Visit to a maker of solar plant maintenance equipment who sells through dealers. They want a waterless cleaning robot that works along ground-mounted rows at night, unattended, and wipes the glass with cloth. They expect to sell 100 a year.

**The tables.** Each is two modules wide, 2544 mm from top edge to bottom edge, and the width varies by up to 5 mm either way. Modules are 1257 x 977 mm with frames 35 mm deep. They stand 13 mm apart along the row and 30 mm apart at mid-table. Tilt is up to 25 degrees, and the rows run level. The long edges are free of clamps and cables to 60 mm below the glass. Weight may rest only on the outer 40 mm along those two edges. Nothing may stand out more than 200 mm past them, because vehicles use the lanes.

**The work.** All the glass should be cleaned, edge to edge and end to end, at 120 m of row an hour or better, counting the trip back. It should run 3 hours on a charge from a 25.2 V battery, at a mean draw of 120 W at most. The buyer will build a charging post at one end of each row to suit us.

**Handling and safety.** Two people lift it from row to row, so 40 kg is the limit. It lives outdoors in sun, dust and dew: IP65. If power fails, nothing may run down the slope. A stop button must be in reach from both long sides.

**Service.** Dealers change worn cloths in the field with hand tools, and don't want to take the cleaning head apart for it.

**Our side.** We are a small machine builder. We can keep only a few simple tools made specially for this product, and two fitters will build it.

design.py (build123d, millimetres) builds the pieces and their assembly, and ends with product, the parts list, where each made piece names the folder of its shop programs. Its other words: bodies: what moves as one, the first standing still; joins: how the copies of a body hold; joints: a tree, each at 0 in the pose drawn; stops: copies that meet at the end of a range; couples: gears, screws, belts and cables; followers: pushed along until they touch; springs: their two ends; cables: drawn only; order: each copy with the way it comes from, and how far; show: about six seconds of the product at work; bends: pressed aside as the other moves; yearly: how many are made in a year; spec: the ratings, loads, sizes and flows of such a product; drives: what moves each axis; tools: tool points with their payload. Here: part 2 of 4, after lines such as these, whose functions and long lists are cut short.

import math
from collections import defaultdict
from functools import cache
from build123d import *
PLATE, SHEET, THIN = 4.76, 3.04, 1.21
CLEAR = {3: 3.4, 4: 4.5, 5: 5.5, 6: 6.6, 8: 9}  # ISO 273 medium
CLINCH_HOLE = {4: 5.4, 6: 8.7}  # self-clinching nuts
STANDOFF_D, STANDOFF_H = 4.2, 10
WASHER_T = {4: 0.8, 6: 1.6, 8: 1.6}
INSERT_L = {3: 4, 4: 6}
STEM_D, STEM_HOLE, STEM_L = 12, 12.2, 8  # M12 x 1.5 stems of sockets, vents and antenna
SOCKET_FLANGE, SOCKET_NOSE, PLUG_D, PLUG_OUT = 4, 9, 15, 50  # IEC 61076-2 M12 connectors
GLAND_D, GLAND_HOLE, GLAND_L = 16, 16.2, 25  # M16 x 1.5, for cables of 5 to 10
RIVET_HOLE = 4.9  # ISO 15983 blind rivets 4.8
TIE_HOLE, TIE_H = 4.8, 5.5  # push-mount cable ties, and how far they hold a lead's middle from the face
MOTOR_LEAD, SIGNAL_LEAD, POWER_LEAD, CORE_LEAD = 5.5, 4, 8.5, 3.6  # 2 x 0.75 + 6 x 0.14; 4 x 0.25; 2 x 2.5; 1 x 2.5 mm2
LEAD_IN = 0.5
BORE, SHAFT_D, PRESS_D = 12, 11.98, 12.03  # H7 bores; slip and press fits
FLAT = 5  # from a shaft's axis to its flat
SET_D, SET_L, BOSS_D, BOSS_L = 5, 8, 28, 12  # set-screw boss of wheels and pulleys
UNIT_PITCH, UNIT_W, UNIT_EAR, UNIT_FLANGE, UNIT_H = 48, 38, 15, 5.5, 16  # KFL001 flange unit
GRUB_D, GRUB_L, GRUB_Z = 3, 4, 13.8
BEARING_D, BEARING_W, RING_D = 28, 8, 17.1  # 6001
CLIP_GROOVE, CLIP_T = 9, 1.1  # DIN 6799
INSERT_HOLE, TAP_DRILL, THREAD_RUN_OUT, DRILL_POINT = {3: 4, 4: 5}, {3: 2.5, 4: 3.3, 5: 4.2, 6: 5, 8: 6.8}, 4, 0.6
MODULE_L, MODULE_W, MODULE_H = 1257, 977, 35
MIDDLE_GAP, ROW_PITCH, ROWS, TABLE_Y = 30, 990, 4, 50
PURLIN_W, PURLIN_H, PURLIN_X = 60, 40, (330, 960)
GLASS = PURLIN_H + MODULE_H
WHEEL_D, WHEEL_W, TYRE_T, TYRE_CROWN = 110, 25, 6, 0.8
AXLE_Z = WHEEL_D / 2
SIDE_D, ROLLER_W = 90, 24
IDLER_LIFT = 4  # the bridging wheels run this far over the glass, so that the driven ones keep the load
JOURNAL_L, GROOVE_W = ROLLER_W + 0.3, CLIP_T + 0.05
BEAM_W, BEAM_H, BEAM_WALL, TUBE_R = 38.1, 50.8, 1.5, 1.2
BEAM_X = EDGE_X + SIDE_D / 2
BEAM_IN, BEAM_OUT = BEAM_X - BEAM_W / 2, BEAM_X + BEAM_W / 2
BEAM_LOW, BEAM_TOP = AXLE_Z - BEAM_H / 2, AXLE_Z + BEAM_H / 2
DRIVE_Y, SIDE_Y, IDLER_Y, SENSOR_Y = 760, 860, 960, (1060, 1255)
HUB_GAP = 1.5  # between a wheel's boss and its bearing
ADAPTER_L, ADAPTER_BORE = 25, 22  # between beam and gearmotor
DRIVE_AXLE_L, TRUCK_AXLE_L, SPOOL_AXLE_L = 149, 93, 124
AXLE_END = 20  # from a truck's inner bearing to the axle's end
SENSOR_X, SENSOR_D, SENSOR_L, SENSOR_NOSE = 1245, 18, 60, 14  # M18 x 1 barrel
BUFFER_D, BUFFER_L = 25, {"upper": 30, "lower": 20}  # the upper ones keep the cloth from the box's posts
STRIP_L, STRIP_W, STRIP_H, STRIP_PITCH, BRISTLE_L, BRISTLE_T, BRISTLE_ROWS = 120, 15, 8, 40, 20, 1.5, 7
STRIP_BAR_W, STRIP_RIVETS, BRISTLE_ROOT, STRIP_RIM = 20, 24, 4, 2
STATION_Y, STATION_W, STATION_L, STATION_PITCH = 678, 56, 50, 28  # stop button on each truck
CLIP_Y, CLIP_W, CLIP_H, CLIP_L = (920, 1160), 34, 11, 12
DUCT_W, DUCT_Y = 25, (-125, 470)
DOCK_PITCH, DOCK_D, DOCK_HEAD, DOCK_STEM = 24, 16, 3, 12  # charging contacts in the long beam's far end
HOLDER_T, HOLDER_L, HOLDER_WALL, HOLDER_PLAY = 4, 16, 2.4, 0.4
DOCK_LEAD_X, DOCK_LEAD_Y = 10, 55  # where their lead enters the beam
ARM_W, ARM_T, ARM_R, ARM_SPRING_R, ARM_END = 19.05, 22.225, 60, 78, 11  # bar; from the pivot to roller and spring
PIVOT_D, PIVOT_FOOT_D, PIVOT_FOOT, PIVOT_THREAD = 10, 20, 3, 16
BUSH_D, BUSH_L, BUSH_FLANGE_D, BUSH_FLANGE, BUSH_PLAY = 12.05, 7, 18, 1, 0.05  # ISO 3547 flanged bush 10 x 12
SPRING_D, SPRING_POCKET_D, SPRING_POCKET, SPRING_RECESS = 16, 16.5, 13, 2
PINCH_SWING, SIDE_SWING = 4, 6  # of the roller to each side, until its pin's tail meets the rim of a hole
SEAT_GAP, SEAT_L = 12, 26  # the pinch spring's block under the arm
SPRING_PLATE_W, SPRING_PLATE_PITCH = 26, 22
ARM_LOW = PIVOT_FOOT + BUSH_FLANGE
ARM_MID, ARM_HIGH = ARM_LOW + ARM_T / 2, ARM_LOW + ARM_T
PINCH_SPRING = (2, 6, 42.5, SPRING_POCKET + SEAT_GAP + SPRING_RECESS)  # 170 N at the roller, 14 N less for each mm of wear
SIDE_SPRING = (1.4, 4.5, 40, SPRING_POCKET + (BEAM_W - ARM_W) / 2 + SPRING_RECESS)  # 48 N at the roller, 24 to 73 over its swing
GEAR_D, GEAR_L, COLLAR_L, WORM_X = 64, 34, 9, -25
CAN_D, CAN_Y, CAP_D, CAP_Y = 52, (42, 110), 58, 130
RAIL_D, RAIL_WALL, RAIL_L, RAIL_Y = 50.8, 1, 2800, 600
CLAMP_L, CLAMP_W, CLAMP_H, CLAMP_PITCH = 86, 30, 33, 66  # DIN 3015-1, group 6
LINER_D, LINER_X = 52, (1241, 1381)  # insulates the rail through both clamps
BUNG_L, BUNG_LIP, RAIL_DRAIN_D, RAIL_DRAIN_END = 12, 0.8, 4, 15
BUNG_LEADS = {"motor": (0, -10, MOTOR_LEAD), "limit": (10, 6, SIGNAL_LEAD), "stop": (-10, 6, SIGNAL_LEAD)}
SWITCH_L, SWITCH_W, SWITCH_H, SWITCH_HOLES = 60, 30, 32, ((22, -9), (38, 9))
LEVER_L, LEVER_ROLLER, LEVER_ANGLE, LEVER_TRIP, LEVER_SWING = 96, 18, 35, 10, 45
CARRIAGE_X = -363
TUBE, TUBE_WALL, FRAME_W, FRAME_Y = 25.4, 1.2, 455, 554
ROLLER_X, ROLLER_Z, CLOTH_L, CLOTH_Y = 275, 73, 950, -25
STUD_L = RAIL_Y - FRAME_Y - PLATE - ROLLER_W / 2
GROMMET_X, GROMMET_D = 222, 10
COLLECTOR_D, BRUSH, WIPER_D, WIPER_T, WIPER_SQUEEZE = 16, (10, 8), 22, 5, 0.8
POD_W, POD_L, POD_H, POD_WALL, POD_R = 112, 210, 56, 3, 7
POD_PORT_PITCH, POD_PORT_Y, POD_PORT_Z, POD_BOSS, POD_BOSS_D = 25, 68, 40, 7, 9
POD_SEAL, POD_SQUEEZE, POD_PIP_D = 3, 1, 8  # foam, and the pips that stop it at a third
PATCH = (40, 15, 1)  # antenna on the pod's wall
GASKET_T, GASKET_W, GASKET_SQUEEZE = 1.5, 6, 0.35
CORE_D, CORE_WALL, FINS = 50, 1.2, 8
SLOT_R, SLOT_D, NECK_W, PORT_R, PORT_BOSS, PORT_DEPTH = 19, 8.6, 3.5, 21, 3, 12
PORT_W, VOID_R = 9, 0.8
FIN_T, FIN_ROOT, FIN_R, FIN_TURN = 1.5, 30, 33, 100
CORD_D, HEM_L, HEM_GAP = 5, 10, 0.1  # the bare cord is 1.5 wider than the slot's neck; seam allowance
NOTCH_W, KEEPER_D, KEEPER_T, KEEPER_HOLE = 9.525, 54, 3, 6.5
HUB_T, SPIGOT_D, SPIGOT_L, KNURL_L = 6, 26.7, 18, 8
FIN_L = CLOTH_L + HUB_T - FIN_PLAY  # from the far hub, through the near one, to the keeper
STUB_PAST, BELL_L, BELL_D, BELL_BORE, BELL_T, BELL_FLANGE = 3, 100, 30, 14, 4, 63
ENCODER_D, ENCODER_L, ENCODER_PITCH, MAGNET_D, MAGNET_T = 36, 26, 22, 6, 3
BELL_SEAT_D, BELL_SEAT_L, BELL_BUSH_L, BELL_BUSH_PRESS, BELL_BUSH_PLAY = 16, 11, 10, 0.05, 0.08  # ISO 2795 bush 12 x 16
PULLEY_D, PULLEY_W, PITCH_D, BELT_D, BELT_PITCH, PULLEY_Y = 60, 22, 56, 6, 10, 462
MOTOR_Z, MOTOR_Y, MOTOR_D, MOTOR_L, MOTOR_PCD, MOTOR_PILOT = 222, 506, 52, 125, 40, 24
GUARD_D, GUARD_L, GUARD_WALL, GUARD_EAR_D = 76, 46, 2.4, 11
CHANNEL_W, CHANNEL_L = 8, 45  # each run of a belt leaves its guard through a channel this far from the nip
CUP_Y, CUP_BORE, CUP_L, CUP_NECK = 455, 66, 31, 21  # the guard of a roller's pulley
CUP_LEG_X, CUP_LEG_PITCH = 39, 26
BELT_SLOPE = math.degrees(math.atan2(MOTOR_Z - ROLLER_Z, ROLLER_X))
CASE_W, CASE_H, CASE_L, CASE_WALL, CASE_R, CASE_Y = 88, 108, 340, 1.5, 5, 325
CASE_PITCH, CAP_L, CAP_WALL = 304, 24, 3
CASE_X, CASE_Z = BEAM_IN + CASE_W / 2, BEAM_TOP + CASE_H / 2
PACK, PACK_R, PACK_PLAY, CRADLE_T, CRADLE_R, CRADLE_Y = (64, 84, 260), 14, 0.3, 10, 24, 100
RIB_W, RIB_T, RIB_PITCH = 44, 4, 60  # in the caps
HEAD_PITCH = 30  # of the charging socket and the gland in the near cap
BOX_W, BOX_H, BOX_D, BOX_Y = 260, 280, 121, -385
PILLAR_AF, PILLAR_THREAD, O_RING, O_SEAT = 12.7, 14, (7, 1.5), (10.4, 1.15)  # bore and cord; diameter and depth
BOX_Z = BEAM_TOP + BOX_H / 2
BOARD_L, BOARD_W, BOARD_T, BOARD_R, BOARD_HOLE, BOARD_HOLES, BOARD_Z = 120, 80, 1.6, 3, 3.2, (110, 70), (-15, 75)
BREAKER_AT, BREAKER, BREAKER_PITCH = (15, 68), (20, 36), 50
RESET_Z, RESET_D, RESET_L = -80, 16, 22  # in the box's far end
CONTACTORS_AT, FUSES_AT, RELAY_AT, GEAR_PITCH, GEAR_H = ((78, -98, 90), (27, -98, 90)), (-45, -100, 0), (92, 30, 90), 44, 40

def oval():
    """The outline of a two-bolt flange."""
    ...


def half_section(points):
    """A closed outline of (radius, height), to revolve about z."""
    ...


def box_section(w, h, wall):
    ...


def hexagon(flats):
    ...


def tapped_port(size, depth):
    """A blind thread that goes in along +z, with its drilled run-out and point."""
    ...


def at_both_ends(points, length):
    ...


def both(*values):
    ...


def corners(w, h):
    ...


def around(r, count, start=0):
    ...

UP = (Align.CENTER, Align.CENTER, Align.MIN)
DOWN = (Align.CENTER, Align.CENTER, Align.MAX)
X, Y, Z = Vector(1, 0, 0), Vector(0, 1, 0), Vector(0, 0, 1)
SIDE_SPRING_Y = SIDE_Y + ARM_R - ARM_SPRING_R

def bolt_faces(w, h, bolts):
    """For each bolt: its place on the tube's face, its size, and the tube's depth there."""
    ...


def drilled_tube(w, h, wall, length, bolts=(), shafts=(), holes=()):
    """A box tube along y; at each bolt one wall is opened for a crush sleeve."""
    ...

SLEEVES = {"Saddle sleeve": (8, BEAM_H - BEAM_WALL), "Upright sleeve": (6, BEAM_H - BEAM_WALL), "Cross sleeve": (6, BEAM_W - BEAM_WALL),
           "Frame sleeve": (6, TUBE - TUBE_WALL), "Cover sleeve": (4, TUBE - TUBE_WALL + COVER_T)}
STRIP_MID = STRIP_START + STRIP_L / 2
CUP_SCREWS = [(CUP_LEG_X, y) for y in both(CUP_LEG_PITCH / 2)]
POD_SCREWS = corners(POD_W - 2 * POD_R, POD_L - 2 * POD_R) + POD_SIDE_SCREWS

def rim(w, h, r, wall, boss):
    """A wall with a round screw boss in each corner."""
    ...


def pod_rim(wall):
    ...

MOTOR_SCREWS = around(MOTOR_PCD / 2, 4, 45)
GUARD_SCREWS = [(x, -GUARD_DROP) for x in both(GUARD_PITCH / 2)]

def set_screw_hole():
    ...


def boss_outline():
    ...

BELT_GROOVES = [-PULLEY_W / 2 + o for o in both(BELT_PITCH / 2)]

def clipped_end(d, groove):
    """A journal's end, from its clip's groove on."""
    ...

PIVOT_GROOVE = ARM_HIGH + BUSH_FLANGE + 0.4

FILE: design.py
@cache
def make_pivot_stud():
    r, c = PIVOT_FOOT_D / 2, LEAD_IN
    with BuildPart() as stud:
        revolve(half_section([(0, 0), (r - c, 0), (r, c), (r, PIVOT_FOOT), (PIVOT_D / 2, PIVOT_FOOT), *clipped_end(PIVOT_D, PIVOT_GROOVE)]),
                Axis.Z)
        add(tapped_port(6, PIVOT_THREAD), mode=Mode.SUBTRACT)
    return stud.part


@cache
def make_spring_seat():
    with BuildPart() as seat:
        Box(ARM_T, ARM_W, SEAT_L, align=UP)
        add(tapped_port(6, PIVOT_THREAD), mode=Mode.SUBTRACT)
        with Locations((0, -ARM_W / 2, ARM_MID)):
            Cylinder(SPRING_POCKET_D / 2, 2 * SPRING_RECESS, rotation=(90, 0, 0), mode=Mode.SUBTRACT)
    return seat.part


def coil(wire, coils, free, fitted):
    with BuildPart() as spring:
        Cylinder(SPRING_D / 2, fitted, align=UP)
        Hole(SPRING_D / 2 - wire)
    return spring.part


@cache
def make_pinch_spring():
    return coil(*PINCH_SPRING)


@cache
def make_side_spring():
    return coil(*SIDE_SPRING)


# ================================================================ cloth rollers
PORTS = around(PORT_R, 4, 180 / FINS)


def core_section():
    """A tube with eight beaded slots and four screw ports."""
    with BuildSketch() as section:
        Circle(CORE_D / 2)
        with BuildSketch(mode=Mode.SUBTRACT) as void:
            Circle(CORE_D / 2 - CORE_WALL)
            with PolarLocations(SLOT_R, FINS):
                Circle(SLOT_D / 2 + CORE_WALL, mode=Mode.SUBTRACT)
                Rectangle(CORE_D / 2, SLOT_D + 2 * CORE_WALL, align=(Align.MIN, Align.CENTER), mode=Mode.SUBTRACT)
            with PolarLocations(PORT_R - PORT_BOSS, len(PORTS), 180 / FINS):
                Rectangle(CORE_D / 2, PORT_W, align=(Align.MIN, Align.CENTER), mode=Mode.SUBTRACT)
            fillet([v for v in void.vertices() if math.hypot(v.X, v.Y) > PORT_R], VOID_R)
        with PolarLocations(SLOT_R, FINS):
            Circle(SLOT_D / 2, mode=Mode.SUBTRACT)
            Rectangle(CORE_D / 2, NECK_W, align=(Align.MIN, Align.CENTER), mode=Mode.SUBTRACT)
        fillet(section.face().outer_wire().edges().filter_by(GeomType.LINE).vertices(), VOID_R)
    return section.sketch


@cache
def make_roller_core():
    with BuildPart() as core:
        extrude(core_section(), CLOTH_L / 2, both=True)
        with Locations(*at_both_ends(PORTS, CLOTH_L)):
            add(tapped_port(3, PORT_DEPTH), mode=Mode.SUBTRACT)
    return core.part


# The hem, along the middle of the cloth: round the cord, along a short flank on each side, and through a bend into the slot's neck
BEAD_R, HEM_R, HEM_Y, FLANK_L = (CORD_D + HEM_GAP + FIN_T) / 2, 1.5 * FIN_T, (FIN_T + HEM_GAP) / 2, FIN_T + HEM_GAP
HEM_X = SLOT_R + math.sqrt((BEAD_R + HEM_R) ** 2 + FLANK_L ** 2 - (HEM_Y + HEM_R) ** 2)
FLANK_ANGLE = math.degrees(math.atan2(HEM_X - SLOT_R, HEM_Y + HEM_R) - math.atan2(FLANK_L, BEAD_R + HEM_R))
BEAD_TURN = 180 + 2 * FLANK_ANGLE


@cache
def make_fin():
    """Limp microfibre, folded round a cord and sewn to itself."""
    with BuildPart() as fin:
        with BuildSketch():
            with BuildLine():
                bead = CenterArc((SLOT_R, 0), BEAD_R, 90 - FLANK_ANGLE, BEAD_TURN)
                for s, flank, end in ((1, bead @ 0, FIN_ROOT), (-1, bead @ 1, HEM_X + HEM_L)):
                    bend = CenterArc((HEM_X, s * (HEM_Y + HEM_R)), HEM_R, -s * 90, -s * FLANK_ANGLE)
                    Line(flank, bend @ 1)
                    Line(bend @ 0, (end, s * HEM_Y))
                CenterArc((FIN_ROOT, HEM_Y + FIN_R), FIN_R, -90, FIN_TURN)
            trace(line_width=FIN_T)
        extrude(amount=FIN_L / 2, both=True)
    return fin.part


@cache
def make_roller_hub():
    """Its flange shuts the fins in; its spigot centres it in the core."""
    r, c = BORE / 2, LEAD_IN
    with BuildPart() as hub:
        revolve(half_section([(r, c - SPIGOT_L), (r + c, -SPIGOT_L), (SPIGOT_D / 2 - 1, -SPIGOT_L), (SPIGOT_D / 2, 1 - SPIGOT_L),
                              (SPIGOT_D / 2, 0), (CORE_D / 2, 0),
                              (CORE_D / 2, HUB_T - c), (CORE_D / 2 - c, HUB_T), (r + c, HUB_T), (r, HUB_T - c)]), Axis.Z)
        with Locations(*PORTS):
            Hole(CLEAR[3] / 2)
    return hub.part


def notches(count, start=0):
    """Open toward the rim, each wide enough for a fin's bead."""
    with BuildSketch() as gaps, PolarLocations(SLOT_R + CORE_D / 4, count, start):
        SlotCenterToCenter(CORE_D / 2, NOTCH_W)
    return gaps.sketch


@cache
def make_notched_hub():
    """At the near end: worn fins are drawn out through its notches, with the roller in its place."""
    with BuildPart() as hub:
        add(make_roller_hub())
        extrude(notches(FINS), HUB_T, mode=Mode.SUBTRACT)
    return hub.part


GATES, GATE_START = FINS // 2, -180 / FINS


@cache
def make_fin_keeper():
    """Clocked by the heads of the hub's screws, it shuts all notches. Lifted off them and turned half a pitch either way, its gates open four.

    The lowest fin then draws out under the bearing and through the corner plate's slot, its bead sagging 5 in 48.
    """
    r, c = KEEPER_D / 2, LEAD_IN
    with BuildPart() as keeper:
        revolve(half_section([*boss_outline(), (BORE / 2, c - KEEPER_T), (BORE / 2 + c, -KEEPER_T), (r, -KEEPER_T), (r, 0)]), Axis.Z)
        with Locations(*PORTS):
            Hole(KEEPER_HOLE / 2)
        extrude(notches(GATES, GATE_START), -KEEPER_T, mode=Mode.SUBTRACT)
        add(set_screw_hole(), mode=Mode.SUBTRACT)
    return keeper.part


ENCODER_SCREWS = [(0, y) for y in both(ENCODER_PITCH / 2)]


@cache
def make_encoder_bell():
    """Its flange is no higher than the bearing's, so that the fins pass under it."""
    with BuildPart() as bell:
        Cylinder(BELL_FLANGE / 2, BELL_T, align=UP)
        Cylinder(BELL_D / 2, BELL_L, align=UP)
        chamfer(bell.edges().group_by(Axis.Z)[-1] + bell.edges().group_by(Axis.Z)[0], LEAD_IN)
        with GridLocations(0, UNIT_W + BELL_FLANGE, 1, 2):
            Box(BELL_FLANGE, BELL_FLANGE, BELL_T, align=UP, mode=Mode.SUBTRACT)
        with Locations((0, 0, BELL_L)):
            CounterBoreHole(BELL_BORE / 2, BELL_SEAT_D / 2, BELL_SEAT_L)
        chamfer(bell.edges().group_by(Axis.Z)[-1].sort_by(SortBy.RADIUS)[0], LEAD_IN)
        with GridLocations(UNIT_PITCH, 0, 2, 1):
            Hole(CLEAR[6] / 2)
        with Locations(*[Location((*p, BELL_L), (180, 0, 0)) for p in ENCODER_SCREWS]):
            add(tapped_port(3, PORT_DEPTH), mode=Mode.SUBTRACT)
    return bell.part


# ================================================================ printed and extruded housings
POD_TOP = POD_H + POD_SEAL - POD_SQUEEZE
# Sockets in the pod's walls: the wall, the place along it, the kind, and the board's socket behind it
POD_PORTS = {"encoder": (-Y, -POD_PORT_PITCH, "Signal", "input 1"), "roller": (Y, POD_PORT_PITCH, "Motor", "switched"),
             "near motor": (-Y, 0, "Motor", "motor 1"), "far motor": (Y, 0, "Motor", "motor 2"),
             "near rail": (-Y, POD_PORT_PITCH, "Power", "power"), "far rail": (Y, -POD_PORT_PITCH, "Power", "power"),
             "near sensor": (X, -POD_PORT_Y, "Signal", "input 3"), "far sensor": (-X, POD_PORT_Y, "Signal", "input 2")}
POD_VENT = (X, POD_PORT_Y)


def pod_port(out, along, *_):
    middle, beside = (out * POD_W / 2, Y) if out.X else (out * POD_L / 2, X)
    return Location(Plane(middle + beside * along + Z * POD_PORT_Z, Z, out))


@cache
def make_pod():
    """Holds the carriage's board against the underside of the cover."""
    with BuildPart() as pod:
        with BuildSketch():
            RectangleRounded(POD_W, POD_L, POD_R)
        extrude(amount=POD_WALL)
        extrude(pod_rim(POD_WALL), POD_H)
        with Locations(*POD_SCREWS):
            Cylinder(POD_PIP_D / 2, POD_TOP, align=UP)
        with Locations((0, 0, POD_WALL)), GridLocations(*BOARD_HOLES[::-1], 2, 2):
            Cylinder(POD_BOSS_D / 2, POD_BOSS, align=UP)
        with Locations((0, 0, POD_WALL + POD_BOSS)), GridLocations(*BOARD_HOLES[::-1], 2, 2):
            Hole(INSERT_HOLE[3] / 2, INSERT_L[3] + 2)
        with Locations(*[(x, y, POD_TOP) for x, y in POD_SCREWS]):
            Hole(INSERT_HOLE[4] / 2, INSERT_L[4] + 5)
        with Locations(*[pod_port(*port) for port in (*POD_PORTS.values(), POD_VENT)]):
            Hole(STEM_HOLE / 2 + 0.1, POD_WALL)
    return pod.part


CASE_PORTS = corners(CASE_W - 2 * CASE_R, CASE_H - 2 * CASE_R)
CAP_Y_OUT = CASE_L / 2 + GASKET_T - GASKET_SQUEEZE + CAP_L
CASE_NUTS = [(BEAM_X - CASE_X, z) for z in both(CASE_PITCH / 2)]


def case_section():
    return rim(CASE_W, CASE_H, CASE_R, CASE_WALL, 2 * CASE_R - 1)


@cache
def make_battery_case():
    with BuildPart() as case:
        extrude(case_section(), CASE_L / 2, both=True)
        with Locations(*at_both_ends(CASE_PORTS, CASE_L)):
            add(tapped_port(4, PORT_DEPTH), mode=Mode.SUBTRACT)
        with Locations(*[(x, CASE_H / 2, z) for x, z in CASE_NUTS]):
            Cylinder(CLINCH_HOLE[6] / 2, 2 * CASE_WALL, rotation=(90, 0, 0), mode=Mode.SUBTRACT)
    return case.part


def case_cap(*holes):
    """Its two ribs keep the pack in the middle of the case."""
    with BuildPart() as cap:
        with BuildSketch():
            RectangleRounded(CASE_W, CASE_H, CASE_R)
        extrude(amount=CAP_WALL)
        extrude(rim(CASE_W, CASE_H, CASE_R, CAP_WALL, 2 * CASE_R), CAP_L)
        with GridLocations(0, RIB_PITCH, 1, 2):
            Box(RIB_W, RIB_T, CAP_Y_OUT - PACK[2] / 2 - PACK_PLAY, align=UP)
        chamfer(cap.faces().sort_by(Axis.Z)[0].edges(), 1)
        for x, d in holes:
            with Locations((x, 0)):
                Hole(d / 2 + 0.1)
        with Locations(*CASE_PORTS):
            Hole(CLEAR[4] / 2)
    return cap.part


@cache
def make_battery_cap():
    """The far cap, for the relief vent."""
    return case_cap((0, GLAND_HOLE))


@cache
def make_battery_head():
    """The near cap, for the charging socket and the main lead's gland."""
    return case_cap((-HEAD_PITCH / 2, STEM_HOLE), (HEAD_PITCH / 2, GLAND_HOLE))


@cache
def make_contact_holder():
    """Shuts the long beam's far end, and carries the two studs that meet the dock's sprung contacts."""
    w, h = (size - 2 * BEAM_WALL - HOLDER_PLAY for size in (BEAM_W, BEAM_H))
    with BuildPart() as holder:
        with BuildSketch():
            RectangleRounded(BEAM_W, BEAM_H, TUBE_R)
        extrude(amount=HOLDER_T)
        extrude(box_section(w, h, HOLDER_WALL), HOLDER_T + HOLDER_L)
        chamfer(holder.faces().sort_by(Axis.Z)[-1].outer_wire().edges(), LEAD_IN)
        with GridLocations(0, DOCK_PITCH, 1, 2):
            Hole(CLEAR[4] / 2)
    return holder.part


def belt_runs(width, length, turn=0):
    """A strip along each of a belt's two runs, from where it leaves a pulley."""
    with BuildSketch() as runs, Locations(Rot(0, 0, turn)), GridLocations(0, PITCH_D, 1, 2):
        Rectangle(length, width, align=(Align.MIN, Align.CENTER))
    return runs.sketch


def belt_room(r):
    """A guard's bore with the two channels of one belt."""
    with BuildSketch() as room:
        Circle(r)
        add(belt_runs(CHANNEL_W, CHANNEL_L + 1))
        fillet([v for v in room.vertices() if v.X < r and 1 < abs(v.Y) < PITCH_D / 2], GUARD_WALL / 2)
    return room.sketch


GUARD_Y = MOTOR_Y - PLATE - GUARD_L
BELT_Y = [PULLEY_Y + PULLEY_W + groove for groove in BELT_GROOVES]


@cache
def make_pulley_guard():
    """A cup over the motor's pulley and the belts' nips, shut by the motor's bracket, with a narrow channel for each run."""
    turns = (-BELT_SLOPE, 180 + BELT_SLOPE)
    with BuildPart() as guard:
        with BuildSketch():
            Circle(GUARD_D / 2)
            with Locations(*GUARD_SCREWS):
                Circle(GUARD_EAR_D / 2)
            for turn in turns:
                add(belt_runs(CHANNEL_W + 2 * GUARD_WALL, CHANNEL_L, turn))
        extrude(amount=GUARD_L)
        with Locations((0, 0, GUARD_WALL)):
            Cylinder(GUARD_D / 2 - GUARD_WALL, GUARD_L, align=UP, mode=Mode.SUBTRACT)
        for turn, y in zip(turns, BELT_Y):
            floor = Pos(0, 0, y - GUARD_Y - CHANNEL_W / 2) * Rot(0, 0, turn)
            extrude(floor * belt_room(GUARD_D / 2 - GUARD_WALL), GUARD_L, mode=Mode.SUBTRACT)
        with Locations(*[(*p, GUARD_L) for p in GUARD_SCREWS]):
            Hole(INSERT_HOLE[4] / 2, INSERT_L[4] + 7)
    return guard.part


CUP_REACH = FRAME_Y - CUP_Y


@cache
def make_roller_guard():
    """A cup over a roller's pulley, on a leg from the corner plate. Its cone closes round the stub, and slides back over the bearing's collar."""
    r, neck, wall = CUP_BORE / 2, CUP_NECK / 2, GUARD_WALL
    tip = CUP_L + r - neck
    with BuildPart() as guard:
        revolve(half_section([(0, 0), (r + wall, 0), (r + wall, CUP_L + 1), (neck + wall, tip + 1), (0, tip + 1)]), Axis.Z)
        Box(CHANNEL_L, PITCH_D + CHANNEL_W + 2 * wall, CUP_L, align=(Align.MIN, Align.CENTER, Align.MIN))
        with BuildSketch(), Locations((CUP_LEG_X, 0)):
            SlotCenterToCenter(CUP_LEG_PITCH, GUARD_EAR_D, rotation=90)
        extrude(amount=CUP_REACH)
        revolve(half_section([(0, 0), (r, 0), (r, CUP_L), (neck, tip), (neck, tip + 1), (0, tip + 1)]), Axis.Z, mode=Mode.SUBTRACT)
        extrude(belt_room(r), BELT_Y[1] - CUP_Y + CHANNEL_W / 2, mode=Mode.SUBTRACT)
        with Locations(*[(*p, CUP_REACH) for p in CUP_SCREWS]):
            Hole(INSERT_HOLE[4] / 2, INSERT_L[4] + 7)
    return guard.part


# ================================================================ bought parts, to their catalogue sizes
def turned(*outline):
    with BuildPart() as part:
        revolve(half_section(outline), Axis.Z)
    return part.part


def ring(bore, d, low, high):
    return turned((bore / 2, low), (d / 2, low), (d / 2, high), (bore / 2, high))


@cache
def cap_screw(d, length):
    """ISO 4762."""
    head, key = {3: (5.5, 2.5), 4: (7, 3), 5: (8.5, 4), 6: (10, 5), 8: (13, 6)}[d]
    c = min(0.12 * d, 0.6)
    with BuildPart() as screw:
        revolve(half_section([(0, -length), (d / 2 - c, -length), (d / 2, c - length), (d / 2, 0), (head / 2, 0), (head / 2, 0.9 * d),
                              (head / 2 - 0.1 * d, d), (0, d)]), Axis.Z)
        extrude(Plane.XY.offset(d) * hexagon(key), -0.55 * d, mode=Mode.SUBTRACT)
    return screw.part


@cache
def button_screw(d, length):
    """ISO 7380."""
    head, key = {4: (7.6, 2.5), 6: (10.5, 4)}[d]
    c, h = min(0.12 * d, 0.6), 0.55 * d
    with BuildPart() as screw:
        with BuildSketch(Plane.XZ):
            with BuildLine():
                Polyline((0.2 * head, h), (0, h), (0, -length), (d / 2 - c, -length), (d / 2, c - length), (d / 2, 0), (head / 2, 0),
                         (head / 2, 0.15 * h))
                RadiusArc((head / 2, 0.15 * h), (0.2 * head, h), -0.7 * head)
            make_face()
        revolve(axis=Axis.Z)
        extrude(Plane.XY.offset(h) * hexagon(key), -0.6 * h, mode=Mode.SUBTRACT)
    return screw.part


@cache
def hex_bolt(d, length):
    """ISO 4017."""
    flats, head = {4: (7, 2.8), 8: (13, 5.3)}[d]
    with BuildPart() as bolt:
        Cylinder(d / 2, length, align=DOWN)
        chamfer(bolt.edges().sort_by(Axis.Z)[0], min(0.12 * d, 0.6))
        extrude(hexagon(flats), head)
    return bolt.part


@cache
def blind_rivet(grip):
    """ISO 15983, as set: it fills its holes."""
    r = RIVET_HOLE / 2
    return turned((0, -grip - 3.5), (r, -grip - 3.5), (3.2, -grip - 1.5), (3.2, -grip), (r, -grip), (r, 0), (4.75, 0), (4.75, 0.4), (r, 1.4),
                  (0, 1.4))


@cache
def pivot_bush():
    r = (PIVOT_D + BUSH_PLAY) / 2
    return turned((r, BUSH_FLANGE - BUSH_L), (BUSH_D / 2, BUSH_FLANGE - BUSH_L), (BUSH_D / 2, 0), (BUSH_FLANGE_D / 2, 0),
                  (BUSH_FLANGE_D / 2, BUSH_FLANGE), (r, BUSH_FLANGE))


@cache
def encoder_bush():
    """In the bell's outer end, it keeps the encoder on the magnet's axis and the stub off the bore."""
    return ring(BORE + BELL_BUSH_PLAY, BELL_SEAT_D + BELL_BUSH_PRESS, 0, BELL_BUSH_L)


@cache
def set_screw(d=SET_D, length=SET_L):
    """ISO 4026."""
    c = 0.12 * d
    with BuildPart() as screw:
        revolve(half_section([(0, -length), (d / 2 - c, -length), (d / 2, c - length), (d / 2, 0), (0, 0)]), Axis.Z)
        extrude(hexagon(d / 2), -0.4 * length, mode=Mode.SUBTRACT)
    return screw.part


@cache
def nut(d, flats, height, collar=0):
    with BuildPart() as part:
        extrude(hexagon(flats), height)
        if collar:
            with Locations((0, 0, height)):
                Cone(0.47 * flats, 0.4 * flats, collar, align=UP)
        Hole(d / 2)
    return part.part


def lock_nut(d):
    """ISO 10511."""
    return nut(d, *{4: (7, 3.2, 1.8), 6: (10, 5.2, 1.8), 8: (13, 6.8, 2.4)}[d])


@cache
def washer(d):
    """ISO 7089; the M4 one is ISO 7093, wide."""
    bore, outside = {4: (4.3, 12), 6: (6.4, 12), 8: (8.4, 16)}[d]
    return ring(bore, outside, 0, WASHER_T[d])


@cache
def clinch_nut(d):
    outside, h = {4: (7.9, 2), 6: (11, 4)}[d]
    return turned((d / 2, -0.9), (CLINCH_HOLE[d] / 2, -0.9), (CLINCH_HOLE[d] / 2, 0), (outside / 2, 0), (outside / 2, h), (d / 2, h))


@cache
def blind_nut():
    """Self-clinching, with a closed end that keeps water out."""
    r = CLINCH_HOLE[6] / 2
    return turned((3, -0.9), (r, -0.9), (r, 0), (5.5, 0), (5.5, 4), (4.5, 4), (4.5, 9.5), (0, 9.5), (0, 8.5), (3, 8.5))


@cache
def insert(d):
    return ring(d, d + 1, -INSERT_L[d], 0)


@cache
def standoff():
    """Self-clinching, and closed toward the outside."""
    return turned((0, 0), (STANDOFF_D / 2, 0), (STANDOFF_D / 2, STANDOFF_H), (1.5, STANDOFF_H), (1.5, STANDOFF_H - 6), (0, STANDOFF_H - 6))


@cache
def o_ring():
    with BuildPart() as seal:
        Torus(sum(O_RING) / 2, O_RING[1] / 2)
    return seal.part


@cache
def fin_cord():
    return ring(0, CORD_D, *both(FIN_L / 2))


@cache
def pod_antenna():
    with BuildPart() as patch:
        Box(*PATCH, align=UP)
    return patch.part


@cache
def inner_ring():
    r, low, high = RING_D / 2, BEARING_W / 2 - 0.6, BEARING_W / 2 + 0.6
    return turned((BORE / 2, 0), (r, 0), (r, low), (r - 0.5, low), (r - 0.5, high), (r, high), (r, BEARING_W), (BORE / 2, BEARING_W))


@cache
def outer_ring():
    r, low, high = RING_D / 2 + 0.1, BEARING_W / 2 - 0.55, BEARING_W / 2 + 0.55
    return turned((r, 0.3), (12, 0.3), (12, 0), (BEARING_D / 2, 0), (BEARING_D / 2, BEARING_W), (12, BEARING_W), (12, BEARING_W - 0.3),
                  (r, BEARING_W - 0.3), (r, high), (r - 0.5, high), (r - 0.5, low), (r, low))


@cache
def e_clip():
    with BuildPart() as clip:
        with BuildSketch():
            Circle(18.5 / 2)
            Circle(CLIP_GROOVE / 2, mode=Mode.SUBTRACT)
            Rectangle(10, 0.84 * CLIP_GROOVE, align=(Align.MIN, Align.CENTER), mode=Mode.SUBTRACT)
        extrude(amount=CLIP_T)
    return clip.part


@cache
def gland():
    with BuildPart() as part:
        revolve(half_section([(0, -STEM_L), (GLAND_D / 2, -STEM_L), (GLAND_D / 2, 0), (7.6, 0), (7.6, 5.5), (10.6, 5.5), (10.6, 19),
                              (7.6, GLAND_L), (0, GLAND_L)]), Axis.Z)
        extrude(hexagon(19), 3.5)
        Hole(9.5 / 2)
    return part.part


@cache
def panel_socket():
    """Its pigtail's contacts are pushed into the board's plug once it is in the wall."""
    with BuildPart() as part:
        with Locations((0, 0, -STEM_L)):
            Cylinder(STEM_D / 2, STEM_L + SOCKET_FLANGE + SOCKET_NOSE, align=UP)
        extrude(hexagon(16), SOCKET_FLANGE)
    return part.part


@cache
def cable_plug():
    r, nose = PLUG_D / 2, SOCKET_FLANGE + SOCKET_NOSE
    return turned((0, nose), (STEM_D / 2, nose), (STEM_D / 2, SOCKET_FLANGE + 1), (r, SOCKET_FLANGE + 1), (r, 18), (r - 1.5, 18), (r - 1.5, 20),
                  (r - 0.5, 20), (r - 0.5, 38), (4.5, PLUG_OUT), (0, PLUG_OUT))


@cache
def dock_contact():
    return turned((0, -DOCK_STEM), (2, -DOCK_STEM), (2, 0), (DOCK_D / 2, 0), (DOCK_D / 2, DOCK_HEAD - 1), (DOCK_D / 2 - 1, DOCK_HEAD),
                  (0, DOCK_HEAD))


@cache
def magnet():
    r, c = MAGNET_D / 2, 0.2
    return turned((0, 0), (r - c, 0), (r, c), (r, MAGNET_T - c), (r - c, MAGNET_T), (0, MAGNET_T))


@cache
def bearing_housing():
    with BuildPart() as housing:
        extrude(oval(), UNIT_FLANGE)
        Cylinder(16, 11.5, align=UP)
        Hole(9.55)
        with Locations((0, 0, 6)):
            Cylinder(12.05, 4.1, mode=Mode.SUBTRACT)
        with GridLocations(UNIT_PITCH, 0, 2, 1):
            Hole(7 / 2)
    return housing.part


@cache
def bearing_insert():
    with BuildPart() as inner:
        revolve(half_section([(BORE / 2, 1), (9.5, 1), (9.5, 4), (12, 4), (12, 8), (9.5, 8), (9.5, UNIT_H), (BORE / 2, UNIT_H)]), Axis.Z)
        with Locations((0, 0, GRUB_Z)):
            Cylinder(GRUB_D / 2, 10, rotation=(-90, 0, 0), align=UP, mode=Mode.SUBTRACT)
    return inner.part


MOTOR_AXIS = Plane((WORM_X, 0, GEAR_L / 2), x_dir=(1, 0, 0), z_dir=(0, 1, 0))


@cache
def gear_head():
    """Bolted by its face on z = 0; the worm stands along y."""
    with BuildPart() as head:
        Cylinder(GEAR_D / 2, GEAR_L, align=UP)
        chamfer(head.edges().group_by(Axis.Z)[-1], 3)
        with Locations(MOTOR_AXIS.offset(-26)):
            Cylinder(13, 26 + CAN_Y[0], align=UP)
        with Locations(MOTOR_AXIS.offset(CAN_Y[0])):
            Cylinder(CAN_D / 2, 8, align=DOWN)
        Hole(13.05)
        with Locations((0, 0, GEAR_L / 2)):
            Cylinder(18.05, 8.1, mode=Mode.SUBTRACT)
        with GridLocations(UNIT_PITCH, 0, 2, 1):
            Cylinder(6 / 2, 13, align=UP, mode=Mode.SUBTRACT)
    return head.part


@cache
def gear_output():
    with BuildPart() as output:
        with Locations((0, 0, 1)):
            Cylinder(13, GEAR_L + COLLAR_L - 1, align=UP)
        with Locations((0, 0, GEAR_L / 2)):
            Cylinder(18, 8)
        Hole(BORE / 2)
        with Locations((0, 0, GEAR_L + COLLAR_L / 2)):
            Cylinder(SET_D / 2, 13, rotation=(0, -90, 0), align=UP, mode=Mode.SUBTRACT)
    return output.part


@cache
def motor_can():
    with BuildPart() as can:
        with Locations(MOTOR_AXIS.offset(CAN_Y[0])):
            Cylinder(CAN_D / 2, CAN_Y[1] - CAN_Y[0], align=UP)
    return can.part


@cache
def motor_encoder():
    with BuildPart() as cap:
        with Locations(MOTOR_AXIS.offset(CAN_Y[1])):
            Cylinder(CAP_D / 2, CAP_Y - CAN_Y[1], align=UP)
        fillet(cap.edges().group_by(Axis.Y)[-1], 5)
    return cap.part


@cache
def roller_motor():
    with BuildPart() as motor:
        revolve(half_section([(BORE / 2 + 0.05, -2.5), (MOTOR_PILOT / 2, -2.5), (MOTOR_PILOT / 2, 0), (MOTOR_D / 2, 0), (MOTOR_D / 2, 48),
                              (MOTOR_D / 2 - 2, 48), (MOTOR_D / 2 - 2, MOTOR_L - 3),
                              (MOTOR_D / 2 - 5, MOTOR_L), (0, MOTOR_L), (0, 30.05), (10.05, 30.05), (10.05, 23.95),
                              (BORE / 2 + 0.05, 23.95)]), Axis.Z)
        with Locations(*MOTOR_SCREWS):
            Cylinder(5 / 2, 11, align=UP, mode=Mode.SUBTRACT)
    return motor.part


@cache
def roller_motor_shaft():
    end = PULLEY_Y - MOTOR_Y
    with BuildPart() as output:
        revolve(half_section([(0, end), (SHAFT_D / 2 - LEAD_IN, end), (SHAFT_D / 2, end + LEAD_IN), (SHAFT_D / 2, 24), (10, 24), (10, 30),
                              (0, 30)]), Axis.Z)
        with Locations((FLAT, 0, end)):
            Box(BORE, BORE, PULLEY_W + BOSS_L, align=(Align.MIN, Align.CENTER, Align.MIN), mode=Mode.SUBTRACT)
    return output.part


BELT_SPAN = math.hypot(ROLLER_X, MOTOR_Z - ROLLER_Z)


@cache
def round_belt():
    with BuildPart() as belt:
        with BuildSketch(mode=Mode.PRIVATE) as loop, Locations((BELT_SPAN / 2, 0)):
            SlotCenterToCenter(BELT_SPAN, PITCH_D)
        path = loop.sketch.wire()
        with BuildSketch(Plane(path @ 0, z_dir=path % 0)):
            Circle(BELT_D / 2)
        sweep(path=path)
    return belt.part


@cache
def clamp_half():
    with BuildPart() as half:
        with Locations((0, 0, CLAMP_H)):
            Box(CLAMP_W, CLAMP_L, CLAMP_H - 0.4, align=DOWN)
        fillet(half.edges().filter_by(Axis.Z), 4)
        Cylinder(LINER_D / 2, CLAMP_W, rotation=(0, 90, 0), mode=Mode.SUBTRACT)
        with GridLocations(0, CLAMP_PITCH, 1, 2):
            Hole(7 / 2)
    return half.part

@cache
def rail_plug(*leads):
    """Two lips seal in the tube, and squeeze its slits shut on the leads; the holes are drawn as the leads stretch them"""
    r = RAIL_D / 2 - RAIL_WALL
    lips = [p for z in (-BUNG_L, -BUNG_L / 2) for p in ((r - 1, z), (r + BUNG_LIP, z + 3), (r + BUNG_LIP, z + 4.5))]
    with BuildPart() as bung:
        revolve(half_section([(0, 3), (0, -BUNG_L), *lips, (r - 1, 0), (RAIL_D / 2, 0), (RAIL_D / 2, 2), (RAIL_D / 2 - 1, 3)]), Axis.Z)
        for x, y, d in (BUNG_LEADS[name] for name in leads):
            with Locations((x, y)):
                Hole(d / 2)
    return bung.part


@cache
def tube_plug(w, h, wall):
    """It grips by ribs that are larger than the tube's bore; they are drawn flat"""
    with BuildPart() as plug:
        with BuildSketch():
            RectangleRounded(w, h, TUBE_R)
        extrude(amount=3)
        chamfer(plug.faces().sort_by(Axis.Z)[-1].edges(), 1)
        Box(w - 2 * wall, h - 2 * wall, 12, align=DOWN)
        Box(w - 2 * wall - 4, h - 2 * wall - 4, 12, align=DOWN, mode=Mode.SUBTRACT)
    return plug.part


@cache
def rail_terminal():
    with BuildPart() as strap:
        Cylinder(RAIL_D / 2 + 0.8, 12)
        Box(RAIL_D / 2 + 14, 14, 12, align=(Align.MIN, Align.CENTER, Align.CENTER))
        Hole(RAIL_D / 2)
    return strap.part


@cache
def buffer(length):
    return turned((0, 9), (3, 9), (3, 0), (BUFFER_D / 2, 0), (BUFFER_D / 2, length - 2), (BUFFER_D / 2 - 2, length), (0, length))


@cache
def edge_brush():
    """The back of a lath brush, with two threaded bushes."""
    with BuildPart() as back:
        Box(STRIP_L + 2 * STRIP_RIM, STRIP_W, STRIP_H, align=UP)
        with GridLocations(STRIP_PITCH, 0, 2, 1):
            Hole(4 / 2)
        with Locations((0, 0, STRIP_H)), GridLocations(0, BRISTLE_ROWS, 1, 2):
            Box(STRIP_L, BRISTLE_T, BRISTLE_ROOT, align=DOWN, mode=Mode.SUBTRACT)
    return back.part


@cache
def bristle_row():
    """A close row of tufts, 1.4 longer than its room, as the glass bends it aside; drawn as a strip"""
    room, t = BEAM_LOW - SHEET - STRIP_H, BRISTLE_T / 2
    lean = math.sqrt(BRISTLE_L ** 2 - room ** 2)
    with BuildPart() as row:
        with BuildSketch(Plane.YZ):
            Polygon((-t, 0), (-t, -BRISTLE_ROOT), (t, -BRISTLE_ROOT), (t, 0), (lean + t, room), (lean - t, room), align=None)
        extrude(amount=STRIP_L / 2, both=True)
    return row.part


@cache
def edge_sensor():
    return turned((0, 0), (SENSOR_D / 2, 0), (SENSOR_D / 2, SENSOR_L - 8), (4, SENSOR_L), (0, SENSOR_L))


@cache
def limit_switch():
    with BuildPart() as switch:
        with Locations(((SWITCH_L - SWITCH_W) / 2, 0, 0)):
            Box(SWITCH_L, SWITCH_W, SWITCH_H, align=UP)
        fillet(switch.edges().filter_by(Axis.Z), 3)
        with Locations(*SWITCH_HOLES):
            Hole(CLEAR[4] / 2)
        with Locations((0, 0, SWITCH_H)):
            Hole(3.55, 20)
        with Locations((0, 0, SWITCH_H - 20)):
            Cylinder(6.05, 4.1, align=UP, mode=Mode.SUBTRACT)
    return switch.part


@cache
def limit_lever():
    low = SWITCH_H - 19.95
    with BuildPart() as lever:
        revolve(half_section([(0, low), (6, low), (6, low + 4), (3.5, low + 4), (3.5, SWITCH_H + 1), (8, SWITCH_H + 1), (8, SWITCH_H + 8),
                              (0, SWITCH_H + 8)]), Axis.Z)
        with BuildSketch(Plane.XY.offset(SWITCH_H + 3)), Locations((LEVER_L / 2, 0)):
            SlotCenterToCenter(LEVER_L, 12)
        extrude(amount=3)
        with Locations((LEVER_L, 0, SWITCH_H + 3)):
            Cylinder(LEVER_ROLLER / 2, 18, align=DOWN)
    return lever.part


COLLECTOR_REACH = RAIL_Y - RAIL_D / 2 - FRAME_Y - PLATE
COLLECTOR_NOSE = COLLECTOR_REACH - WIPER_T + WIPER_SQUEEZE


@cache
def collector():
    with BuildPart() as holder:
        Cylinder(COLLECTOR_D / 2, 30, align=DOWN)
        Cylinder(WIPER_D / 2, COLLECTOR_NOSE, align=UP)
        Box(*BRUSH, 2 * COLLECTOR_REACH, mode=Mode.SUBTRACT)
        Hole(7.8 / 2)
    return holder.part


@cache
def carbon_brush():
    with BuildPart() as brush:
        Box(*BRUSH, 2 * COLLECTOR_REACH)
    return brush.part


@cache
def roller_encoder():
    with BuildPart() as encoder:
        Cylinder(ENCODER_D / 2, ENCODER_L, align=UP)
        chamfer(encoder.edges().group_by(Axis.Z)[-1], 1.5)
        with GridLocations(0, ENCODER_PITCH, 1, 2):
            Hole(CLEAR[3] / 2)
    return encoder.part


@cache
def grommet(wall, bore):
    t, r, b = wall / 2, GROMMET_D / 2, bore / 2
    return turned((b, -t - 2), (r - 0.5, -t - 2), (r + 0.5, -t), (r, -t), (r, t), (r + 1, t), (r + 1, t + 2), (b, t + 2))


@cache
def cable_clip():
    with BuildPart() as clip:
        Box(CLIP_W, CLIP_L, CLIP_H, align=UP)
        fillet(clip.edges().filter_by(Axis.Y).group_by(Axis.Z)[-1], 3)
        with Locations((0, 0, 1.5)):
            Box(CLIP_W - 4, CLIP_L, CLIP_H - 3.5, align=UP, mode=Mode.SUBTRACT)
    return clip.part


@cache
def cable_tie():
    """Drawn tight round a lead along x. Its foot grips by fir-tree ribs that are larger than the hole; they are drawn flat"""
    r = TIE_HOLE / 2
    with BuildPart() as tie:
        revolve(half_section([(0, -7), (r - 1, -7), (r, -5.5), (r, 0), (4.5, 0), (4.5, 0.8), (3, 3), (0, 3)]), Axis.Z)
        with BuildSketch(Plane.YZ), Locations((0, TIE_H)):
            Circle(SIGNAL_LEAD / 2 + 1.2)
            Circle(SIGNAL_LEAD / 2, mode=Mode.SUBTRACT)
        extrude(amount=1.8, both=True)
    return tie.part


@cache
def cable_duct():
    return drilled_tube(DUCT_W, DUCT_W, 1.2, DUCT_Y[1] - DUCT_Y[0])


@cache
def battery_pack():
    with BuildPart() as pack:
        with BuildSketch():
            RectangleRounded(*PACK[:2], PACK_R)
        extrude(amount=PACK[2] / 2, both=True)
    return pack.part


@cache
def panel_fitting(d, height, stem=STEM_D):
    """A round head on a threaded stem."""
    return turned((0, -STEM_L), (stem / 2, -STEM_L), (stem / 2, 0), (d / 2, 0), (d / 2, height - 2), (d / 2 - 2, height), (0, height))


@cache
def stop_head():
    return turned((0, 0), (9, 0), (9, 6), (15, 8), (15, 14), (10, 17), (0, 17))


@cache
def reset_body():
    r = RESET_D / 2
    return turned((0, -RESET_L), (r - 1, -RESET_L), (r - 1, -12), (r, -12), (r, 0), (r + 2, 0), (r + 2, 1), (r, 3), (6, 3), (6, 0), (0, 0))


@cache
def stop_station():
    with BuildPart() as station:
        Box(STATION_W, STATION_W, STATION_L, align=UP)
        fillet(station.edges().filter_by(Axis.Z), 8)
        chamfer(station.faces().sort_by(Axis.Z)[-1].edges(), 2)
        with GridLocations(STATION_PITCH, 0, 2, 1):
            Cylinder(6 / 2, 9, align=UP, mode=Mode.SUBTRACT)
    return station.part


@cache
def breaker():
    with BuildPart() as part:
        Box(BREAKER[0] - 0.6, BREAKER[1] - 0.6, 36, align=DOWN)
        with BuildSketch():
            RectangleRounded(BREAKER[0] + 4, BREAKER_PITCH + 12, 3)
        extrude(amount=3)
        with BuildSketch(Plane.YZ):
            Polygon((-14, 3), (14, 3), (14, 10), (0, 6), (-14, 6), align=None)
        extrude(amount=7, both=True)
        with GridLocations(0, BREAKER_PITCH, 1, 2):
            Hole(CLEAR[4] / 2)
    return part.part


@cache
def switchgear(length):
    with BuildPart() as block:
        Box(length, 46, GEAR_H, align=UP)
        chamfer(block.edges().filter_by(Axis.X).group_by(Axis.Z)[-1], 4)
        with GridLocations(GEAR_PITCH, 0, 2, 1):
            Cylinder(4 / 2, 10, align=UP, mode=Mode.SUBTRACT)
    return block.part


@cache
def module_table():
    with BuildPart() as table:
        with Locations((0, TABLE_Y, 0)):
            with GridLocations(MODULE_L + MIDDLE_GAP, ROW_PITCH, 2, ROWS):
                Box(MODULE_L, MODULE_W, MODULE_H, align=DOWN)
            with Locations(*[(x, 0, -MODULE_H) for x in both(*PURLIN_X)]):
                Box(PURLIN_W, (ROWS - 1) * ROW_PITCH + MODULE_W, PURLIN_H, align=DOWN)
            with Locations(*[(0, y, -MODULE_H) for y in both(1.5 * ROW_PITCH)]):
                Box(2 * PURLIN_X[1], PURLIN_W, PURLIN_H, align=DOWN)
    return table.part


# ================================================================ where the pieces go, in their order
FRAME = Pos(0, 0, GLASS)
TRUCKS = {"upper": FRAME, "lower": FRAME * Rot(0, 0, 180)}
CARRIAGE = FRAME * Pos(CARRIAGE_X, 0, 0)
BOX = FRAME * Location(Plane((BEAM_IN, BOX_Y, BOX_Z), Y, X))
FLIP = Rot(180, 0, 0)
RAILS = {"near": "Rail-1", "far": "Rail-2"}
LINERS = {("upper", "near"): "Rail liner-1", ("upper", "far"): "Rail liner-2", ("lower", "near"): "Rail liner-3", ("lower", "far"): "Rail liner-4"}
PLACES, BODIES = defaultdict(list), defaultdict(list)
JOINS, JOINTS, COUPLES, DRIVES, FOLLOWERS, SPRINGS, STOPS = [], [], [], [], [], [], []
# The wheels drive the travel by their grip on the modules, and the side rollers roll along the edges.
ROLLING = {}


def facing(origin, z, x):
    return Location(Plane(origin, x, z))


def spot(place, *point):
    return [round(v, 3) for v in (place * Pos(*(point or (0, 0, 0)))).position]


def way(place, axis=Z):
    return [round(b - a, 3) for a, b in zip(place.position, (place * Pos(axis)).position)]


def copy(name, place, body):
    PLACES[name].append(place)
    BODIES[body].append(last(name))
    return last(name)


def last(name):
    return f"{name}-{len(PLACES[name])}"


def step(copies, toward, travel):
    return {"put": copies, "from": toward, "travel": travel}


def put(name, places, body, travel=30, axis=Z, fast=None):
    """One step: copies that come along their own axis, and may be made fast to another piece."""
    places = places if isinstance(places, list) else [places]
    copies = [copy(name, place, body) for place in places]
    JOINS.extend([c, *fast] for c in copies if fast)
    return step(copies, way(places[0], axis), travel)


def built_aside(name, steps, toward, travel):
    return [{"group": name, "steps": steps}, step(["@" + name], toward, travel)]


def locked(screw):
    """A screw that goes into a tapped hole is set in medium thread lock."""
    return f"{screw} with thread lock"


def patched(screw):
    """Thread lock cracks acrylic, ASA and polycarbonate: the screws of such pieces are bought with a dry nylon patch."""
    return f"{screw} with nylon patch"


def pair(place, pitch, z=0):
    return [place * Pos(x, 0, z) for x in both(pitch / 2)]


def bolted(bolt, places, grip, body, d=6, washers=False):
    """Bolts from +z through a grip, with lock nuts behind."""
    steps = [put(bolt, places, body, grip + 20)]
    behind = [p * Pos(0, 0, -grip) * FLIP for p in places]
    if washers:
        steps.append(put(f"Washer M{d}", behind, body, 16))
        behind = [p * Pos(0, 0, WASHER_T[d]) for p in behind]
    return steps + [put(f"Lock nut M{d}", behind, body, 16)]


def riveted(rivet, places, body, plate, tube):
    """Blind rivets, upset over the plate and the tube's wall."""
    rivets = put(rivet, places, body, 15, fast=(tube, "stake"))
    JOINS.extend([c, plate, "stake"] for c in rivets["put"])
    return rivets


def sleeves(host, place, tube, body, bolts=None):
    """Crush sleeves, each led in on a pin until it stands on the tube's far wall, and bonded with epoxy so that it stays without its bolt."""
    w, h, wall = tube[:3]
    seats = defaultdict(list)
    for face, size, depth in bolt_faces(w, h, bolts or tube[4]):
        name = min((n for n in SLEEVES if SLEEVES[n][0] == size), key=lambda n: abs(SLEEVES[n][1] - depth))
        seats[name, *way(face)].append(place * face * Pos(0, 0, wall - depth + SLEEVES[name][1] / 2))
    return [put(name, places, body, 60, fast=(host, "glue")) for (name, *_), places in seats.items()]


def clinched(plate, place, nuts, size, body):
    """A plate that gets its clinch nuts from below."""
    steps = [put(plate, place, body),
             put(f"Clinch nut M{size}", [place * Pos(*p) * FLIP for p in nuts], body, 10, fast=(last(plate), "press"))]
    return built_aside(f"{last(plate)} with nuts".lower(), steps, way(place), 30)


def hinge(name, on, place, axis=Z, **more):
    JOINTS.append({"name": name, "type": "hinge", "on": on, "moves": name, "at": spot(place), "axis": way(place, axis), **more})


def rolls_on(joint, slide, wheel, track):
    COUPLES.append({"follows": joint, "drive": slide, "friction": True, "between": [wheel, track]})


def flange_unit(place, on, turning, travel=20):
    return step([copy("Bearing housing", place, on), copy("Bearing insert", place, turning)], way(place), travel)


def lock_inserts(body, *units):
    """Each bearing insert grips its shaft with a grub screw."""
    seats = [PLACES["Bearing insert"][int(unit["put"][1].rpartition("-")[2]) - 1] for unit in units]
    return [put(locked("Grub screw"), seat * facing((0, SHAFT_D / 2 + GRUB_L, GRUB_Z), Y, X), body, 10) for seat in seats]


def screw_on_flat(place, body):
    """A set screw along the place's +x, down to a shaft's flat."""
    return put(locked("Set screw"), place * Pos(FLAT + SET_L, 0, 0) * Rot(0, 90, 0), body, 14)


def gearmotor(kind, place, on, turning):
    fixed = [copy(f"{kind} {part}", place, on) for part in ("gear head", "motor", "encoder")]
    return step([*fixed, copy(f"{kind} output", place, turning)], way(place), 50)


def wheel(hub, tread, place, name, toward):
    """A hub with its moulded tread, pushed on its axle and locked."""
    moulded = [put(hub, place, name), put(tread, place, name, fast=(last(hub), "overmould"))]
    return [*built_aside(name, moulded, way(place, toward), 70), screw_on_flat(place * Pos(0, 0, BOSS_L / 2), name)]


def clip_on(stud, place, groove, body):
    return put("Clip", place * Pos(0, 0, groove + (GROOVE_W - CLIP_T) / 2), body, 16, -X, (last(stud), "snap"))


def guide(roller, stud, place, on, name):
    """A roller on two bearings, clipped on its stud."""
    seat = place * Pos(0, 0, STUD_L)
    inner = [put(roller, seat, name)]
    for z, side in ((0, -Z), (ROLLER_W - BEARING_W, Z)):
        at = seat * Pos(0, 0, z)
        inner.append(step([copy("Outer ring", at, name), copy("Inner ring", at, on)], way(at, side), 20))
        JOINS.append([last("Outer ring"), last(roller), "press"])
    hinge(name, on, seat)
    return [*built_aside(f"{name} with bearings", inner, way(place), 35), clip_on(stud, seat, JOURNAL_L, on)]


def from_behind(bolt, d, place, grip, body):
    """A bolt with a washer, through a grip into the tapped piece that stands on it."""
    back = place * Pos(0, 0, -grip) * FLIP
    return [put(f"Washer M{d}", back, body), put(locked(bolt), back * Pos(0, 0, WASHER_T[d]), body, grip + 25)]


def sprung_roller(roller, place, away, on, name, swing, host, rail=None):
    """A roller on an arm that lies along the place's x, clipped on its pivot; its spring stands on the side away from the track.

    A hole in the host ends its swing; a pinch roller always lies on its rail, and swings on only as they wear.
    """
    arm, hand = name.replace("roller", "arm"), round(Vector(way(place, Y)).dot(away))
    spring, fitted = ("Pinch spring", PINCH_SPRING[-1]) if roller == "Pinch roller" else ("Side spring", SIDE_SPRING[-1])
    pivot, angle = place * Pos(-ARM_R, 0, 0), round(2 * math.degrees(math.asin(swing / 2 / ARM_R)), 2)
    hinge(arm, on, pivot * Pos(0, 0, ARM_MID), hand * Z, range=[0 if rail else -angle, angle])
    steps = [put("Roller arm", pivot * Pos(0, 0, ARM_MID) * Rot(90 - 90 * hand, 0, 0), arm)]
    pressed = (last("Roller arm"), "press")
    steps += [put("Pivot bush", pivot * face, arm, 12, fast=pressed) for face in (Pos(0, 0, ARM_LOW) * FLIP, Pos(0, 0, ARM_HIGH))]
    steps += [put("Arm pin", place, arm, 40, fast=pressed), *guide(roller, "Arm pin", place, arm, name)]
    pocket = pivot * facing((ARM_SPRING_R, hand * (ARM_W / 2 - SPRING_POCKET), ARM_MID), hand * Y, X)
    steps = [*built_aside(arm, steps, way(place), 45), clip_on("Pivot stud", pivot, PIVOT_GROOVE, on), put(spring, pocket, on)]
    SPRINGS.append({"copy": last(spring), "from": [on, spot(pocket, 0, 0, fitted)], "to": [arm, spot(pocket)]})
    limits = {angle: [last("Arm pin"), host], **({0: [last(roller), rail]} if rail else {-angle: [last("Arm pin"), host]})}
    STOPS.extend({"joint": arm, "at": end, "between": between} for end, between in limits.items())
    return steps


def fitting(name, place, wall, body):
    """A socket, gland, vent or antenna, with its nut behind the wall."""
    backing = "Gland nut" if name in ("Gland", "Relief vent") else "Panel nut"
    return [put(name, place, body, 15), put(backing, place * Pos(0, 0, -wall) * FLIP, body, 10)]


def plug(kind, place, body):
    return put(f"{kind} plug", place, body, 12)


def side_roller(side, end, s):
    """The robot hangs on the upper truck's fixed rollers; the lower truck's are sprung, and follow the table's width."""
    place, name = TRUCKS[side] * facing((BEAM_X, s * SIDE_Y, BEAM_LOW), -Z, -s * Y), f"{side} {end} side roller"
    ROLLING[name] = -SIDE_D if side == "upper" else SIDE_D
    if side == "upper":
        steps = [put("Roller stud", place, "frame"), *guide("Side roller", "Roller stud", place, "frame", name)]
        return built_aside(f"{name} on its stud", steps, way(place), 30) + from_behind("Bolt M8x70", 8, place, BEAM_H, "frame")
    pivot, plate = place * Pos(-ARM_R, 0, 0), TRUCKS[side] * facing((BEAM_OUT, s * SIDE_SPRING_Y, AXLE_Z), X, Y)
    return [put("Pivot stud", pivot, "frame"), *from_behind("Bolt M6x65", 6, pivot, BEAM_H, "frame"),
            *sprung_roller("Side roller", place, -X, "frame", name, SIDE_SWING, "Short beam-1"), put("Spring plate", plate, "frame"),
            riveted("Beam rivet", pair(plate * Rot(0, 0, 90), SPRING_PLATE_PITCH, PLATE), "frame", last("Spring plate"), "Short beam-1")]


def truck_wheel(truck, y, name, driven):
    truck = truck * Pos(0, 0, 0 if driven else IDLER_LIFT)
    inner = truck * facing((BEAM_IN, y, AXLE_Z), -X, Y)
    outer = truck * facing((BEAM_OUT, y, AXLE_Z), X, Y)
    units = [flange_unit(inner, "frame", name)]
    if driven:
        steps = [put("Motor adapter", outer, "frame"), gearmotor("Travel", outer * Pos(0, 0, ADAPTER_L), "frame", name), *units,
                 put(locked("Bolt M6x80"), pair(inner, UNIT_PITCH, UNIT_FLANGE), "frame", 90)]
        DRIVES.append({"joint": name, "by": [last("Travel motor"), last("Travel output")], "rated": 3, "peak": 5.5, "speed": 290,
                       "brake": False})  # the row is level, and the 60:1 worm holds at rest
    else:
        units.append(flange_unit(outer, "frame", name))
        steps = [*units, *bolted("Bolt M6x60", pair(inner, UNIT_PITCH, UNIT_FLANGE), BEAM_W + 2 * UNIT_FLANGE, "frame")]
    axle, start = "Drive axle" if driven else "Truck axle", truck * facing((BEAM_IN - UNIT_H - AXLE_END, y, AXLE_Z), X, -Y)
    steps.append(put(axle, start, name, DRIVE_AXLE_L, -Z))
    steps += lock_inserts(name, *units)
    hub = truck * facing((BEAM_IN - UNIT_H - HUB_GAP - BOSS_L, y, AXLE_Z), X, -Y)
    steps += wheel("Wheel hub", "Tyre", hub, name, -Z)
    if driven:
        steps.append(screw_on_flat(truck * facing((BEAM_OUT + ADAPTER_L + GEAR_L + COLLAR_L / 2, y, AXLE_Z), X, -Y), name))
        ROLLING[name] = WHEEL_D
    hinge(name, "frame", facing(hub.position, -X, Y))
    return steps


def ends(side):
    """The truck's own y toward each end of the row."""
    return zip(("near", "far"), (-1, 1) if side == "upper" else (1, -1))


def dock_contacts(mouth):
    face = mouth * Pos(0, 0, HOLDER_T)
    steps = [put("Contact holder", face * FLIP, "frame", fast=("Long beam-1", "glue")),
             *bolted("Dock contact", pair(face * Rot(0, 0, 90), DOCK_PITCH), HOLDER_T, "frame", 4)]
    return [*built_aside("dock contacts", steps, way(mouth), 30),
            put("Beam grommet", FRAME * Pos(BEAM_X + DOCK_LEAD_X, DOCK_LEAD_Y, BEAM_TOP - BEAM_WALL / 2), "frame", 15,
                fast=("Long beam-1", "snap"))]


def edge_brush_on(beam, place):
    """The beams keep the cloth from the table's last 70 to 80. At each step this brush ploughs that band downhill.

    The upper one runs ahead of the cloth and brings the dust into its reach; the lower one follows it, and sends the dust over the edge.
    """
    under = place * Pos(0, 0, -SHEET) * FLIP
    back, steps = under * Pos(STRIP_MID, 0), [put("Brush bar", place * FLIP, "frame")]
    trailing = Rot(0, 0, 0 if way(back, Y)[1] < 0 else 180)
    rows = [copy("Bristle row", back * Pos(0, y, STRIP_H) * trailing, "frame") for y in both(BRISTLE_ROWS / 2)]
    lath = copy("Edge brush", back, "frame")
    JOINS.extend([row, lath, "press"] for row in rows)  # the brush's maker punches the tufts into its back
    return steps + [riveted("Bar rivet", pair(under, STRIP_RIVETS), "frame", last("Brush bar"), beam),
                    step([lath, *rows], way(back), 20),
                    put(patched("Button screw M4x8"), pair(place * Pos(STRIP_MID, 0), STRIP_PITCH), "frame", 10)]
